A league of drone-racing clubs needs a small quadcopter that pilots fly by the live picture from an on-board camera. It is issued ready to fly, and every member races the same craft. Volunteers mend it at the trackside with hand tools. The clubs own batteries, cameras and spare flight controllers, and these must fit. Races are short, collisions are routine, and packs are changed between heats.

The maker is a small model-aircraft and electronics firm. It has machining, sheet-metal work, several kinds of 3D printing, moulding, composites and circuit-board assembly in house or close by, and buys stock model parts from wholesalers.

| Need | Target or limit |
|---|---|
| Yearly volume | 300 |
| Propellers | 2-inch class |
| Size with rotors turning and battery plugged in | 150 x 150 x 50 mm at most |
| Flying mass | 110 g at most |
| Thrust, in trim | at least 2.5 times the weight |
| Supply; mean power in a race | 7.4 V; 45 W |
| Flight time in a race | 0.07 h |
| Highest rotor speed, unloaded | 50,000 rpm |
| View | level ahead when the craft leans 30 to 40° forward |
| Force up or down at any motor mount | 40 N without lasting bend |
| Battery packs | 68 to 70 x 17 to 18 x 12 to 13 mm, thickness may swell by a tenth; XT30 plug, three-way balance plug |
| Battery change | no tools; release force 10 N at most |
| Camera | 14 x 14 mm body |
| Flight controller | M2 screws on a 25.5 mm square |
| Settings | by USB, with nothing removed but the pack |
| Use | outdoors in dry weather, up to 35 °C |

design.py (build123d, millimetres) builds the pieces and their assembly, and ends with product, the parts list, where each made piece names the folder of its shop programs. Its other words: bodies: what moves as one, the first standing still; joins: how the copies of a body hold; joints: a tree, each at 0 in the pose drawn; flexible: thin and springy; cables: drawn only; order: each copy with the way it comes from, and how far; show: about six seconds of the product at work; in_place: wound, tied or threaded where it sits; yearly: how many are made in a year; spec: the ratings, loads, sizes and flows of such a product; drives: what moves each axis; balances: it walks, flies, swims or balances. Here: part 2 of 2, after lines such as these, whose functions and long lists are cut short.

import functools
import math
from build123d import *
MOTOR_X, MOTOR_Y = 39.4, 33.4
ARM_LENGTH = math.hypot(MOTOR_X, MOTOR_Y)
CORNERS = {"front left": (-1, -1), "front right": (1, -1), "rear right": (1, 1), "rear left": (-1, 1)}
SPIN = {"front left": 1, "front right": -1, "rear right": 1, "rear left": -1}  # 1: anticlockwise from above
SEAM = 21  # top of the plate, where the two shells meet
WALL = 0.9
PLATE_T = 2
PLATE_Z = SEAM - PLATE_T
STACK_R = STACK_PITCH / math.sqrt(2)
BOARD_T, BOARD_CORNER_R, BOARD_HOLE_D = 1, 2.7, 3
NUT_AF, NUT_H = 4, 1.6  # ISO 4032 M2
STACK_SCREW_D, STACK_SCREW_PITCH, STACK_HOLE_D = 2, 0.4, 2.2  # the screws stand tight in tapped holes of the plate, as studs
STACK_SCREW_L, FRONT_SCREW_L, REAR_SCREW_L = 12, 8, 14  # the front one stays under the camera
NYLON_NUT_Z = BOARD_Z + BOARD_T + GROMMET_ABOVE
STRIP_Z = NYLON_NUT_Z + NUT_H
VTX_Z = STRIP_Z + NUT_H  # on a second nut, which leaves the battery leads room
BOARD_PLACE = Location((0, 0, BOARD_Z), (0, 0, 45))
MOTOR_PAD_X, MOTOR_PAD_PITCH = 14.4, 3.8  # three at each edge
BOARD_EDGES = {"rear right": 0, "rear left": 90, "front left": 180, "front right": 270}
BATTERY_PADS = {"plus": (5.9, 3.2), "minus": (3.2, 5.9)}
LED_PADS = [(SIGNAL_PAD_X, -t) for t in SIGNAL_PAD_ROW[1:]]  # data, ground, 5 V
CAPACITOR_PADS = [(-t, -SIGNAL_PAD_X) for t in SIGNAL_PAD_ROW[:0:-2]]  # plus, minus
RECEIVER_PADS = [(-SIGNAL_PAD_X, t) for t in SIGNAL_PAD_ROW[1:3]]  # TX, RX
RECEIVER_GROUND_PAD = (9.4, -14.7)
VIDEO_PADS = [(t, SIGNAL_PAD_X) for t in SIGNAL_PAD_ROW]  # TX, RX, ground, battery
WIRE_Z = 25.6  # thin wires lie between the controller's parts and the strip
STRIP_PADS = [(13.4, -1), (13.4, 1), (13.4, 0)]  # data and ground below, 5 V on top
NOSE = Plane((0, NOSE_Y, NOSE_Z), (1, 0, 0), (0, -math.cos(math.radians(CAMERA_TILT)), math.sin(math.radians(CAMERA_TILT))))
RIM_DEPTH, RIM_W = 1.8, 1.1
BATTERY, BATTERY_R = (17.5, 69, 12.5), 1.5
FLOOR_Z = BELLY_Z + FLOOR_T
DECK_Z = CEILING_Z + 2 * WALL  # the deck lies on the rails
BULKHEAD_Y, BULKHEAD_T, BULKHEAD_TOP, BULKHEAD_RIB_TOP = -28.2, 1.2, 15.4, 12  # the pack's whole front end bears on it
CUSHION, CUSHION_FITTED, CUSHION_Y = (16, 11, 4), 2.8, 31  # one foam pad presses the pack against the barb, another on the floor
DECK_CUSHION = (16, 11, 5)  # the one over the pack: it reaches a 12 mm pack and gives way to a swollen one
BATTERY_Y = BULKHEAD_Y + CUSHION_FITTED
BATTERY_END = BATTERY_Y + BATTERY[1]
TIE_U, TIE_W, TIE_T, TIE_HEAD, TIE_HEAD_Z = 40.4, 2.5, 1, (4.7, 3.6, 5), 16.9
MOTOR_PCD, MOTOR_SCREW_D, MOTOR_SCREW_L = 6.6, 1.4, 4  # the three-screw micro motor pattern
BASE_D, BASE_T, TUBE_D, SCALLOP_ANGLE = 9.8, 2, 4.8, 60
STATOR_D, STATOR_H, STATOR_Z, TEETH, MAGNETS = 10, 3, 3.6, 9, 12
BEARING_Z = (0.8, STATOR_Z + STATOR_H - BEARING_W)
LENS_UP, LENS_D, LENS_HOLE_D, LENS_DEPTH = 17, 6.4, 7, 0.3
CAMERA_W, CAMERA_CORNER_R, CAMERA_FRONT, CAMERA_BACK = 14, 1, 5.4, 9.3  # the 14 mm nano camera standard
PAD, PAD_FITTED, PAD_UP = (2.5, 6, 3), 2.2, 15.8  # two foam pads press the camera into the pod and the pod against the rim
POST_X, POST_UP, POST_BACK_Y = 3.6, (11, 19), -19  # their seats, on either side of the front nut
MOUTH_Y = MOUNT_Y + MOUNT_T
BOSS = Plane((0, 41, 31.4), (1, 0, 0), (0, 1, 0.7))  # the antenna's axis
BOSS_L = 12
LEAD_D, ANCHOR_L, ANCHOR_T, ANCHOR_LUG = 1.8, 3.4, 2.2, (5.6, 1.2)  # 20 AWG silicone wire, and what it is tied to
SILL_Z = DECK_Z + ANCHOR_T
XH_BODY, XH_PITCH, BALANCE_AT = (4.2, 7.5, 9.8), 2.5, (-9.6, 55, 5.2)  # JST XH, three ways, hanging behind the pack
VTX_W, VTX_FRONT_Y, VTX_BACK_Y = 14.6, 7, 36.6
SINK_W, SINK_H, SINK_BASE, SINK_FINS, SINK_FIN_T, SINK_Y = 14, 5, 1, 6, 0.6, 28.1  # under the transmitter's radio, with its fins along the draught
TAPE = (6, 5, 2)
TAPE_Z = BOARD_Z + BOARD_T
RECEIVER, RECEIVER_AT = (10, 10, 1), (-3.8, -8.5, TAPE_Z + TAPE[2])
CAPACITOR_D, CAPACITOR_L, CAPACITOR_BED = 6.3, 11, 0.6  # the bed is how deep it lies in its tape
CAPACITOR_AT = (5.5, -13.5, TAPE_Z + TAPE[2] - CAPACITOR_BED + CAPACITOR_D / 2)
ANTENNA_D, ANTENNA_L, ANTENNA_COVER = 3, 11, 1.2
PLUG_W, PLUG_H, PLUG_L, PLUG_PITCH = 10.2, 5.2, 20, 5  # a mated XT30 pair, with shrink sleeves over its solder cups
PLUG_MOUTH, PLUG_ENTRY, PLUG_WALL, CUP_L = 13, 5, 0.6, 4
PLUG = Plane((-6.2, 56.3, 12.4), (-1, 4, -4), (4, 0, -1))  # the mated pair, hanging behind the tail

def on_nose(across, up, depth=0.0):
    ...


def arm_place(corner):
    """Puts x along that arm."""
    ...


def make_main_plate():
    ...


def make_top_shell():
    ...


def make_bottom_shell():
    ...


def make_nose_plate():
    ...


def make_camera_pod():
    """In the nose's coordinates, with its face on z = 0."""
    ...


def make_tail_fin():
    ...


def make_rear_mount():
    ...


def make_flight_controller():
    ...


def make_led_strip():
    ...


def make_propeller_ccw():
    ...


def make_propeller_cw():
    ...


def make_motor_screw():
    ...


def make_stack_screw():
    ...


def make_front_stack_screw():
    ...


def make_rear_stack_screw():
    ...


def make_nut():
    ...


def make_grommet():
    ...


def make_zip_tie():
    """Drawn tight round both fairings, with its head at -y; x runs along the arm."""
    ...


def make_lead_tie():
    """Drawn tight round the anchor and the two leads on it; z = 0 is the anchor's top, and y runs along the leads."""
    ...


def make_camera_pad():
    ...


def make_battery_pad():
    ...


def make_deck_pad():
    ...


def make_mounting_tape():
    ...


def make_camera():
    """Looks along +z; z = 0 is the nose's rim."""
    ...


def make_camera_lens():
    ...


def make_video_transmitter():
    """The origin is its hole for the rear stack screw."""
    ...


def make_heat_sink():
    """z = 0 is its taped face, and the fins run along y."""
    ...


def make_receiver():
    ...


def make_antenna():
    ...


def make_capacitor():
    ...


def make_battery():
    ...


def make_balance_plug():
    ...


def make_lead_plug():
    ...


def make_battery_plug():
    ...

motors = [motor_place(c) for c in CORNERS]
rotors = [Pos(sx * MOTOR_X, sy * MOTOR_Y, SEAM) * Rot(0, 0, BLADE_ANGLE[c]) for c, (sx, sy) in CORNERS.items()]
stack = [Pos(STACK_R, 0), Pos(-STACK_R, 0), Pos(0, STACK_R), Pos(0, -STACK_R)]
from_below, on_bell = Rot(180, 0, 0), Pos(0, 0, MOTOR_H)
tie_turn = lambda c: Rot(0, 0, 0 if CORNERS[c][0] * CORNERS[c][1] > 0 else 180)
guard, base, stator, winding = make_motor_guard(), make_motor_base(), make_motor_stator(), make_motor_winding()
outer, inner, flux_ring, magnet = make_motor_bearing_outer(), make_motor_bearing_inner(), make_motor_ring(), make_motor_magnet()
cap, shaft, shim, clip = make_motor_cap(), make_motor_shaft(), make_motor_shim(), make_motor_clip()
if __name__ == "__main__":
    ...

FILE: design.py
    motor_screw, stack_screw, nut, grommet, tie = make_motor_screw(), make_stack_screw(), make_nut(), make_grommet(), make_zip_tie()
    ccw, cw, camera_pad, battery_pad, tape = make_propeller_ccw(), make_propeller_cw(), make_camera_pad(), make_battery_pad(), make_mounting_tape()
    assembly = Compound(children=[
        Location((0, 0, PLATE_Z)) * make_main_plate(),  # Main plate-1
        Location() * make_bottom_shell(),  # Bottom shell-1
        Location() * make_top_shell(),  # Top shell-1
        Location() * make_tail_fin(),  # Tail fin-1
        Location() * make_rear_mount(),  # Rear mount-1
        NOSE.offset(-RIM_DEPTH).location * make_camera_pod(),  # Camera pod-1
        NOSE.offset(-RIM_DEPTH).location * make_nose_plate(),  # Nose plate-1
        NOSE.location * Pos(0, LENS_UP) * make_camera(),  # Camera-1
        NOSE.location * Pos(0, LENS_UP, -LENS_DEPTH) * make_camera_lens(),  # Camera lens-1
        *[NOSE.location * Pos(side * (POST_X + PAD[0] / 2), PAD_UP, -CAMERA_BACK - PAD_FITTED) * camera_pad for side in (1, -1)],  # Camera pad
        Location((0, BULKHEAD_Y, FLOOR_Z + BATTERY[2] / 2), (-90, 0, 0)) * battery_pad,  # Battery pad-1
        Location((0, CUSHION_Y, DECK_Z - WALL), (180, 0, 90)) * make_deck_pad(),  # Deck pad-1
        *[m * guard for m in motors],  # Motor guard
        *[m * base for m in motors],  # Motor base
        *[m * stator for m in motors],  # Motor stator
        *[m * winding for m in motors],  # Motor winding
        *[m * Pos(0, 0, z) * outer for m in motors for z in BEARING_Z],  # Motor bearing outer ring
        *[r * Pos(0, 0, z) * inner for r in rotors for z in BEARING_Z],  # Motor bearing inner ring
        *[r * shaft for r in rotors],  # Motor shaft
        *[r * cap for r in rotors],  # Motor cap
        *[r * flux_ring for r in rotors],  # Motor bell
        *[r * Rot(0, 0, k * 360 / MAGNETS) * magnet for r in rotors for k in range(MAGNETS)],  # Motor magnet
        *[r * shim for r in rotors],  # Motor shim
        *[r * clip for r in rotors],  # Motor clip
        *[m * Rot(0, 0, k * 120) * Pos(MOTOR_PCD / 2, 0, -PLATE_T) * from_below * motor_screw for m in motors for k in range(3)],  # Motor screw
        *[r * on_bell * ccw for r in rotors[0::2]],  # Propeller CCW
        *[r * on_bell * cw for r in rotors[1::2]],  # Propeller CW
        *[arm_place(c) * Pos(TIE_U, 0) * tie_turn(c) * tie for c in CORNERS],  # Zip tie
        Location((0, MOUTH_Y + ANCHOR_L / 2, SILL_Z)) * make_lead_tie(),  # Lead tie-1
        *[s * Pos(0, 0, PLATE_Z) * from_below * stack_screw for s in stack[:2]],  # Stack screw
        stack[2] * Pos(0, 0, PLATE_Z) * from_below * make_rear_stack_screw(),  # Rear stack screw-1
        stack[3] * Pos(0, 0, PLATE_Z) * from_below * make_front_stack_screw(),  # Front stack screw-1
        *[s * Pos(0, 0, SEAM) * grommet for s in stack],  # Grommet
        BOARD_PLACE * make_flight_controller(),  # Flight controller-1
        *[s * Pos(0, 0, NYLON_NUT_Z) * nut for s in stack],  # Nylon nut
        stack[2] * Pos(0, 0, STRIP_Z) * nut,  # Nylon nut-5
        Location((0, 0, STRIP_Z)) * make_led_strip(),  # LED strip-1
        stack[2] * Pos(0, 0, VTX_Z) * make_video_transmitter(),  # Video transmitter-1
        Location((0, SINK_Y, VTX_Z)) * from_below * make_heat_sink(),  # Heat sink-1
        *[s * Pos(0, 0, z + BOARD_T) * Rot(0, 0, 15) * nut for s, z in zip(stack, (STRIP_Z, STRIP_Z, VTX_Z))],  # Stack nut
        Location((*RECEIVER_AT[:2], TAPE_Z)) * tape,  # Mounting tape-1
        Location((CAPACITOR_AT[0], CAPACITOR_AT[1] + CAPACITOR_L / 4, TAPE_Z)) * tape,  # Mounting tape-2
        Location(RECEIVER_AT) * make_receiver(),  # Receiver-1
        Location(CAPACITOR_AT, (-90, 0, 0)) * make_capacitor(),  # Capacitor-1
        BOSS.offset(BOSS_L - ANTENNA_COVER).location * make_antenna(),  # Antenna-1
        Location((0, BATTERY_Y, FLOOR_Z)) * make_battery(),  # Battery-1
        Location(BALANCE_AT) * make_balance_plug(),  # Balance plug-1
        PLUG.location * make_lead_plug(),  # Lead plug-1
        PLUG.location * make_battery_plug(),  # Battery plug-1
    ])


# Supply rails and what hangs on them
#   Battery, 7.4 V (8.4 V full), 21 A peak: pack, XT30 pair (the only main switch), 20 AWG leads, controller, capacitor.
#     Like all racing packs it has no fuse or protection circuit; the controller measures its voltage and current, and warns the pilot.
#   Motors 1 to 4, 5 A each in a full climb: three half bridges of 12 A each on the controller, three 30 AWG wires along the arm; back-EMF gives the angle.
#     A punch from hover draws 8 A for some hundredths of a second. The flight processor holds the sum to 21 A by the shunt; each speed controller
#     keeps its duty under a third until the rotor runs, cuts a blocked one off as soon as its back-EMF fails, and holds an unloaded one to 50,000 rpm.
#   Video transmitter, battery rail, 0.4 A (0.6 A on a sagging pack), a third of that until the craft is armed: four wires with UART 1; it feeds the camera by a coaxial cable and has its antenna in the rear mount.
#     Air comes in by the chin, passes under the camera and along the stack, and leaves through the heat sink's fins and the rear mount's window.
#   5 V, 1 A, from the controller's step-down converter: LED strip (0.33 A, three wires) and, on from the strip's pad, the receiver (0.1 A; ground and UART 2 by three more wires).
#   3.3 V, 0.5 A, on the controller only: processors and gyro. The pilot's radio disarms the motors.

def run(d, colour, *points):
    """A cable on the frame through (point, direction) pairs."""
    return {"d": d, "finish": f"{colour} rubber", "through": [["frame", list(Vector(p)), list(Vector(way).normalized())] for p, way in points]}


def on_board(pad, z=BOARD_T):
    return (BOARD_PLACE * Pos(*pad, z)).position


def motor_wire(corner, k):
    arm, edge = Plane(arm_place(corner)), Plane(BOARD_PLACE * Rot(0, 0, BOARD_EDGES[corner]))
    along = lambda u, v, z: arm.from_local_coords((u, k * v, SEAM + z))
    return run(0.7, "black", (along(ARM_LENGTH - 3.4, 0.75, 2.9), -arm.x_dir - Vector(0, 0, 1)), (along(ARM_LENGTH - 8, 0.8, 1), -arm.x_dir), (along(19, 1.5, 0.5), -arm.x_dir),
               (edge.from_local_coords((MOTOR_PAD_X, k * MOTOR_PAD_PITCH, 0)), -edge.x_dir + edge.y_dir * 1.5 * k + Vector(0, 0, 0.7)))


def battery_lead(pole, side, colour):
    """Flat off its pad, round the heat sink, out of the window, over the anchor, and in a free loop to the lead plug."""
    x, z, lane = side * LEAD_D / 2, SILL_Z + LEAD_D / 2, side * (SINK_W / 2 + 1)
    return run(LEAD_D, colour, (on_board(BATTERY_PADS[pole], BOARD_T + LEAD_D / 2), (0.2 * side, 1, 0.2)), ((side * 4.6, 14, 26.4), (0.5 * side, 1, 0)), ((lane, 22, 24.6), (0, 1, -0.4)),
               ((lane - side * 0.8, 27, z + 0.4), (-0.4 * side, 1, -0.2)), ((x, 40, z), (0, 1, 0)), ((x, MOUTH_Y + ANCHOR_L + ANCHOR_LUG[1], z), (0, 1, 0)),
               ((side / 2 - 1.5, 55 + side, 25.4 - 0.8 * side), (-0.7, 1, 1)), ((-7.5, 63.4 + 1.5 * side, 18.7 - 1.5 * side), (0, -0.1, -1)), (PLUG.from_local_coords((side * PLUG_PITCH / 2, 0, 0.5)), (0.5, -1, -0.1)))


def pack_lead(side, colour):
    """From the pack's end, under the plug pair and along it to the battery plug's solder cups."""
    x = -4 - side * LEAD_D / 2
    return run(LEAD_D, colour, ((x, BATTERY_END, 7), (0, 1, 0)), ((x, 55.5, 1.8), (0, 1, -0.3)), ((3, 62.4 + side * LEAD_D / 2, 1.2), (1, 0, 0.1)),
               (PLUG.from_local_coords((PLUG_W / 2, 0, PLUG_L - CUP_L / 2 + side * 1.4)), (1, -0.8, 0.6)))


def balance_wire(k, colour):
    """To the pack's own plug, on which the charger watches each cell."""
    x, y, z = BALANCE_AT
    return run(0.8, colour, ((-6.8, BATTERY_END, 7 + k), (0, 1, 0)), ((x, y - XH_BODY[1] / 2, z + k * XH_PITCH), (0, 1, 0)))


def capacitor_lead(k, side):
    x, y, z = CAPACITOR_AT
    return run(0.6, "grey", (on_board(CAPACITOR_PADS[k]), (0, -0.6 * k, 1)), ((x + side * 1.25, y, z), (0, 1, 0)))


def receiver_wire(k):
    x, y, z = RECEIVER_AT
    return run(0.6, "grey", (on_board(RECEIVER_PADS[k]), (1, 0.4, 0.7)), ((-10.6, k - 4, WIRE_Z), (1, 0.2, 0)), ((x - 3 + 2 * k, y + 4.3, z), (1, -0.5, 0.3)))


def receiver_ground():
    """In an arch through the right window, and under the strip."""
    x, y, z = RECEIVER_AT
    return run(0.9, "black", (on_board(RECEIVER_GROUND_PAD), (-0.3, -0.3, 1)), ((14.4, -5.2, 26.8), (-1, -0.2, 0)), ((10.6, -4.6, WIRE_Z), (-1, 0.5, -0.1)), ((6, -1.6, WIRE_Z), (-1, 0, 0)), ((x + 4.3, y + 4.3, z), (-1, -1, 0.2)))


def video_wire(k, colour):
    """Under the battery lead and round the transmitter's left edge."""
    y, edge = VTX_FRONT_Y + 2.5 + k, -VTX_W / 2
    return run(0.6, colour, (on_board(VIDEO_PADS[k]), (-0.7, -1, 0.4)), ((edge - 2, y + 1, 28), (0, -0.3, 1)), ((edge + 0.2, y, VTX_Z + 1.8), (1, 0, 0)), ((edge + 2.2, y, VTX_Z + BOARD_T), (1, 0, -0.8)))


def strip_wire(k):
    return run(0.6, "black", (on_board(LED_PADS[k]), (-0.7, -1, 0.4 + k)), ((*STRIP_PADS[k], STRIP_Z), (0, -1, 0.8 - 0.3 * k)))


def five_volt_wires():
    """From the controller round the strip's front edge to its pad, and on from there under the strip to the receiver."""
    pad, (x, y, z) = Vector(*STRIP_PADS[2], STRIP_Z + BOARD_T), RECEIVER_AT
    return [run(1, ORANGE, (on_board(LED_PADS[2]), (-1, -0.35, 0.45)), ((14.2, 0, 25.4), (-0.2, -1, 0.2)), ((13.1, -3, 26.4), (-0.5, -1, 0.3)), ((11.9, -5, 28.2), (-0.2, 0, 1)), ((12.3, -2.8, 29.7), (0.3, 1, -0.2)), (pad, (0.4, 1, -0.5))),
            run(1, ORANGE, (pad, (0, 1, 0.5)), ((11, 3.6, 28.6), (-1, 0.6, -0.1)), ((6.6, 3.4, 26.2), (-1, -0.6, -0.4)), ((1.5, -0.6, WIRE_Z), (-1, -0.8, 0)), ((x + 2.3, y + 4.3, z), (-0.5, -1, 0.2)))]


def copies(name, count, first=1):
    return [f"{name}-{k}" for k in range(first, first + count)]


def stator_of(k):
    return [f"{name}-{k}" for name in ("Motor base", "Motor stator", "Motor winding")] + copies("Motor bearing outer ring", 2, 2 * k - 1)


def bell_of(k):
    return [f"{name}-{k}" for name in ("Motor shaft", "Motor cap", "Motor bell", "Motor shim", "Motor clip")] + copies("Motor bearing inner ring", 2, 2 * k - 1) + copies("Motor magnet", MAGNETS, MAGNETS * (k - 1) + 1)


ROTORS = list(enumerate(CORNERS, 1))
PROPELLERS = {1: "Propeller CCW-1", 2: "Propeller CW-1", 3: "Propeller CCW-2", 4: "Propeller CW-2"}
MOTOR = "sensorless brushless outrunner motor 1003, 10000 KV, 7.4 V, 5 A, shaft 1.5"
CAMERA = "digital FPV nano camera 14 x 14, 3.3 V 0.5 W"
TIE = {"bought": "cable tie 2.5 x 100, nylon, UV black, 80 N", "material": "pa66", "finish": "black plastic", "grams": 0.15}  # as cut off
ORANGE = "#e8480f"
UP, DOWN = [0, 0, 1], [0, 0, -1]
motor_part = lambda material, finish, grams: {"bought": MOTOR, "material": material, "finish": finish, "grams": grams}
tapped = [{"male": False, "d": MOTOR_SCREW_D, "pitch": 0.3, "from": list(p.position), "to": list(p.position + Vector(0, 0, BASE_T))} for p in PolarLocations(MOTOR_PCD / 2, 3).local_locations]
stock_propeller = lambda hand: {"bought": f"propeller 2023, 2 x 2.3 inch, three blades, {hand}, press fit on a 1.5 shaft", "material": "PC", "finish": "#2b2420 clear plastic", "grams": 0.8}
button_screw = lambda length, grams: {"bought": f"button head socket screw M2 x {length} with nylon patch", "material": "stainless steel", "finish": "stainless steel", "grams": grams,
                                      "threads": [{"male": True, "d": STACK_SCREW_D, "pitch": STACK_SCREW_PITCH, "from": [0, 0, 0], "to": [0, 0, -length]}]}
foam_part = lambda name, size, grams: {"bought": f"{name} {size[0]} x {size[1]} x {size[2]}", "material": "foam", "finish": "black rubber", "grams": grams}
spin = lambda degrees: {f"{c} rotor": SPIN[c] * degrees for c in CORNERS}

product = {
    "name": "FPV racing quadcopter",
    "yearly": 300,
    "pieces": {
        "Main plate": {"folder": "main_plate", "material": "aluminium 7075-T6", "finish": "#1c1c1e anodised"},
        "Bottom shell": {"folder": "bottom_shell", "material": "PA12", "finish": "#2a2927 plastic"},
        "Top shell": {"folder": "top_shell", "material": "PA12", "finish": "#2a2927 plastic"},
        "Tail fin": {"folder": "tail_fin", "material": "PA12", "finish": "#1d1d1e plastic"},
        "Rear mount": {"folder": "rear_mount", "material": "PA12", "finish": "#1d1d1e plastic"},
        "Camera pod": {"folder": "camera_pod", "material": "PA12", "finish": "#1d1d1e plastic"},
        "Motor guard": {"folder": "motor_guard", "material": "TPU", "finish": "#1d1d1e plastic"},  # moulded
        "Nose plate": {"folder": "nose_plate", "material": "phenolic laminate", "finish": "#2e2e30 plastic"},
        "Flight controller": {"folder": "flight_controller", "material": "FR4", "finish": "black plastic"},
        "LED strip": {"folder": "led_strip", "material": "FR4", "finish": "black plastic"},
        "Propeller CCW": stock_propeller("anticlockwise"),
        "Propeller CW": stock_propeller("clockwise"),
        "Motor base": {**motor_part("aluminium 7075", "#a81e14 paint", 0.33), "threads": tapped},
        "Motor stator": motor_part("silicon steel", "dark grey paint", 0.68),
        "Motor winding": motor_part("copper", "copper", 0.5),
        "Motor bearing outer ring": motor_part("bearing steel", "steel", 0.05),
        "Motor bearing inner ring": motor_part("bearing steel", "steel", 0.03),
        "Motor shaft": motor_part("stainless steel", "steel", 0.18),
        "Motor cap": motor_part("aluminium 7075", "#c8240f paint", 0.18),
        "Motor bell": motor_part("steel", "#e6b412 paint", 0.74),
        "Motor magnet": motor_part("neodymium", "nickel", 0.06),
        "Motor shim": motor_part("brass", "brass", 0.005),
        "Motor clip": motor_part("spring steel", "blackened steel", 0.01),
        "Motor screw": {"bought": "socket cap screw M1.4 x 4 with nylon patch", "material": "steel", "finish": "blackened steel", "grams": 0.09,
                        "threads": [{"male": True, "d": MOTOR_SCREW_D, "pitch": 0.3, "from": [0, 0, 0], "to": [0, 0, -MOTOR_SCREW_L]}]},
        "Stack screw": {"bought": "ISO4762 M2x12", "finish": "stainless steel"},
        "Front stack screw": button_screw(FRONT_SCREW_L, 0.22),
        "Rear stack screw": button_screw(REAR_SCREW_L, 0.33),
        "Stack nut": {"bought": "ISO4032 M2", "finish": "stainless steel"},
        "Nylon nut": {"bought": "nylon hexagon nut M2", "material": "PA6", "finish": "black plastic", "grams": 0.02,
                      "threads": [{"male": False, "d": STACK_SCREW_D, "pitch": STACK_SCREW_PITCH, "from": [0, 0, 0], "to": [0, 0, NUT_H]}]},
        "Grommet": {"bought": "silicone damping grommet M2 for a 3 mm hole", "material": "silicone", "finish": "black rubber", "grams": 0.06},
        "Zip tie": {**TIE, "flexible": True},
        "Lead tie": TIE,  # its strap bends like a zip tie's before it is drawn tight
        "Camera pad": foam_part("self-adhesive foam pad", PAD, 0.01),
        "Battery pad": foam_part("self-adhesive foam pad", CUSHION, 0.07),
        "Deck pad": foam_part("self-adhesive foam pad", DECK_CUSHION, 0.09),
        "Mounting tape": foam_part("double-sided foam tape", TAPE, 0.01),
        "Camera": {"bought": CAMERA, "material": "ABS", "finish": "black plastic", "grams": 2.5},
        "Camera lens": {"bought": CAMERA, "material": "glass", "finish": "#55585a clear", "grams": 0.03},
        "Video transmitter": {"bought": "5.8 GHz digital video transmitter module for one to three cells, 3.1 to 13 V, 3 W", "material": "FR4", "finish": "dark grey plastic", "grams": 3},
        "Heat sink": {"bought": "finned aluminium heat sink 14 x 14 x 5 with thermal tape", "material": "aluminium", "finish": "black paint", "grams": 1.1},
        "Antenna": {"bought": "5.8 GHz quarter-wave whip antenna with U.FL lead", "material": "PVC", "finish": "black plastic", "grams": 0.4},
        "Receiver": {"bought": "2.4 GHz radio receiver module with ceramic antenna, 5 V 0.5 W", "material": "FR4", "finish": "dark green plastic", "grams": 0.5},
        "Capacitor": {"bought": "low-ESR electrolytic capacitor 220 uF 16 V, 6.3 x 11", "material": "aluminium", "finish": "dark blue plastic", "grams": 0.5},
        "Battery": {"bought": "lithium polymer battery pack 2S, 7.4 V, 0.55 Ah, 75 C", "material": "lithium polymer", "finish": "silver paint", "grams": 28},
        "Balance plug": {"bought": "JST XH plug, 3 ways, 3 A", "material": "PA6", "finish": "white plastic", "grams": 0.3},
        "Lead plug": {"bought": "XT30 plug, male, 15 A, 30 A peak", "material": "PA6", "finish": "black plastic", "grams": 0.8},
        "Battery plug": {"bought": "XT30 plug, female, 15 A, 30 A peak", "material": "PA6", "finish": "grey plastic", "grams": 0.8},
    },
    "bodies": {"frame": ["Main plate-1"], **{f"{c} rotor": bell_of(k) + [PROPELLERS[k]] for k, c in ROTORS}},
    "joins": [
        *[[PROPELLERS[k], f"Motor shaft-{k}", "press"] for k, _ in ROTORS],
        *[[guard, "Main plate-1", "snap"] for guard in copies("Motor guard", 4)],
        *[[tie, shell, "tie"] for tie in copies("Zip tie", 4) for shell in ("Top shell-1", "Bottom shell-1")],
        ["Nose plate-1", "Camera pod-1", "glue"],
        *[[pad, "Bottom shell-1", "glue"] for pad in copies("Camera pad", 2) + ["Battery pad-1", "Deck pad-1"]],
        ["Heat sink-1", "Video transmitter-1", "glue"],
        ["Lead tie-1", "Rear mount-1", "tie"],
        ["Tail fin-1", "Top shell-1", "glue"],
        ["Antenna-1", "Rear mount-1", "glue"],
        *[[tape, other, "glue"] for tape, load in zip(copies("Mounting tape", 2), ("Receiver-1", "Capacitor-1")) for other in ("Flight controller-1", load)],
        ["Battery-1", "Bottom shell-1", "snap"],  # a thumb presses the barb down, and the front pad starts the pack out
        ["Battery plug-1", "Lead plug-1", "press"],  # only their sprung contacts grip, and a hand pulls them apart
    ],
    "joints": [{"name": f"{c} rotor", "type": "hinge", "on": "frame", "moves": f"{c} rotor", "at": [sx * MOTOR_X, sy * MOTOR_Y, SEAM + STATOR_Z], "axis": UP} for c, (sx, sy) in CORNERS.items()],
    "drives": [{"joint": f"{c} rotor", "by": [f"Motor stator-{k}", f"Motor bell-{k}"], "rated": 0.002, "peak": 0.0043, "speed": 300000} for k, c in ROTORS],  # the peak is for bursts, and gives about 32,000 rpm and 0.74 N in still air; the top speed needs unloaded blades, in a dive
    "balances": True,
    "cables": [
        *[motor_wire(c, k) for c in CORNERS for k in (-1, 0, 1)],
        battery_lead("plus", 1, "red"), battery_lead("minus", -1, "black"),
        pack_lead(1, "red"), pack_lead(-1, "black"),
        balance_wire(-1, "black"), balance_wire(0, "blue"), balance_wire(1, "red"),
        capacitor_lead(0, -1), capacitor_lead(1, 1),
        receiver_wire(0), receiver_wire(1), receiver_ground(),
        *[video_wire(k, colour) for k, colour in enumerate(("grey", "grey", "black", "black"))],
        strip_wire(0), strip_wire(1), *five_volt_wires(),
        run(1.2, "black", (on_nose(0, LENS_UP + 5.5, CAMERA_BACK), (0, 1, 0)), ((0, -2, 30.4), (0, 1, 0)), ((0, VTX_FRONT_Y + 0.5, VTX_Z + 1.8), (0, 1, 0))),
        run(0.8, "black", ((1, STACK_R + 16.6, VTX_Z + 2), (1, 0, 0.3)), ((4.6, 31.6, 31.5), (0, -1, 0.1)), ((1.9, 28.8, 31.6), (-1, 0, 0)), ((-1.4, 31.6, 31.6), (0, 1, 0)),
            ((-1, 36.4, 30.9), (0.2, 1, -0.2)), (BOSS.from_local_coords((0, 0, BOSS_L - ANTENNA_COVER - ANTENNA_L)), BOSS.z_dir)),
    ],
    "order": [
        {"put": ["Main plate-1"]},
        *[step for k, _ in ROTORS for step in (
            {"put": stator_of(k) + bell_of(k), "from": UP, "travel": 10},
            {"put": copies("Motor screw", 3, 3 * k - 2), "from": DOWN, "travel": 10})],
        {"put": copies("Motor guard", 4), "from": DOWN, "travel": 10},
        {"put": copies("Stack screw", 2) + ["Front stack screw-1", "Rear stack screw-1"], "from": DOWN, "travel": 18},
        {"group": "controller", "steps": [{"put": ["Flight controller-1"]}, {"put": copies("Grommet", 4), "from": UP, "travel": 6}]},
        {"put": ["@controller"], "from": UP, "travel": 18},
        {"put": copies("Nylon nut", 4), "from": UP, "travel": 10},
        {"put": ["Nylon nut-5"], "from": UP, "travel": 10},
        {"put": copies("Mounting tape", 2), "from": UP, "travel": 10},
        {"put": ["Receiver-1", "Capacitor-1"], "from": UP, "travel": 10},  # all wires are soldered on the bare frame, before a shell goes on
        {"group": "video", "steps": [{"put": ["Video transmitter-1"]}, {"put": ["Heat sink-1"], "from": DOWN, "travel": 10}]},
        {"put": ["LED strip-1"], "from": UP, "travel": 15},
        {"put": ["@video"], "from": UP, "travel": 15},
        {"put": copies("Stack nut", 3), "from": UP, "travel": 10},
        {"group": "tail", "steps": [{"put": ["Rear mount-1"]}, {"put": ["Antenna-1"], "from": list(-BOSS.z_dir), "travel": 20}]},
        {"group": "belly", "steps": [
            {"put": ["Bottom shell-1"]},
            {"put": copies("Camera pad", 2), "from": list(NOSE.z_dir), "travel": 15},
            {"put": ["Battery pad-1"], "path": [[0, 3, 0], [0, 0, 1.8], [0, 72, 0]]},
            {"put": ["Deck pad-1"], "path": [[0, 0, -3], [0, 25, 0]]},
            {"put": ["@tail"], "from": UP, "travel": 25}]},
        {"put": ["@belly"], "from": DOWN, "travel": 40},
        {"put": ["Lead tie-1"], "in_place": "tied"},
        {"group": "nose", "steps": [{"put": ["Camera pod-1"]}, {"put": ["Camera-1", "Camera lens-1"], "from": list(-NOSE.z_dir), "travel": 12}, {"put": ["Nose plate-1"], "from": list(NOSE.z_dir), "travel": 5}]},
        {"put": ["@nose"], "from": list(NOSE.z_dir), "travel": 15},
        {"put": ["Top shell-1"], "from": UP, "travel": 30},
        {"put": ["Tail fin-1"], "from": UP, "travel": 15},
        {"put": copies("Zip tie", 4), "in_place": "tied"},
        {"put": list(PROPELLERS.values()), "from": UP, "travel": 8},
        {"put": ["Battery-1", "Balance plug-1"], "from": [0, 1, 0], "travel": 80},
        {"put": ["Lead plug-1"], "from": [0, 1, 0], "travel": 15},  # it has hung on the controller's leads since they were tied, and is held aside while the pack goes in
        {"put": ["Battery plug-1"], "from": list(PLUG.z_dir), "travel": 10},  # it comes on the pack's leads, as the balance plug does
    ],
    "show": [{"move": spin(360), "seconds": 1.5}, {"light": True, "seconds": 0.5}, {"move": spin(3600), "seconds": 4, "steady": True}],
    "spec": {
        "grams": 85,
        "volts": 7.4, "watts": 45, "run_hours": 0.07, "rpm": 50000,  # power and time are the means of a race
        "use": "outdoor",  # in dry weather only, since motors and boards lie open
    },
}
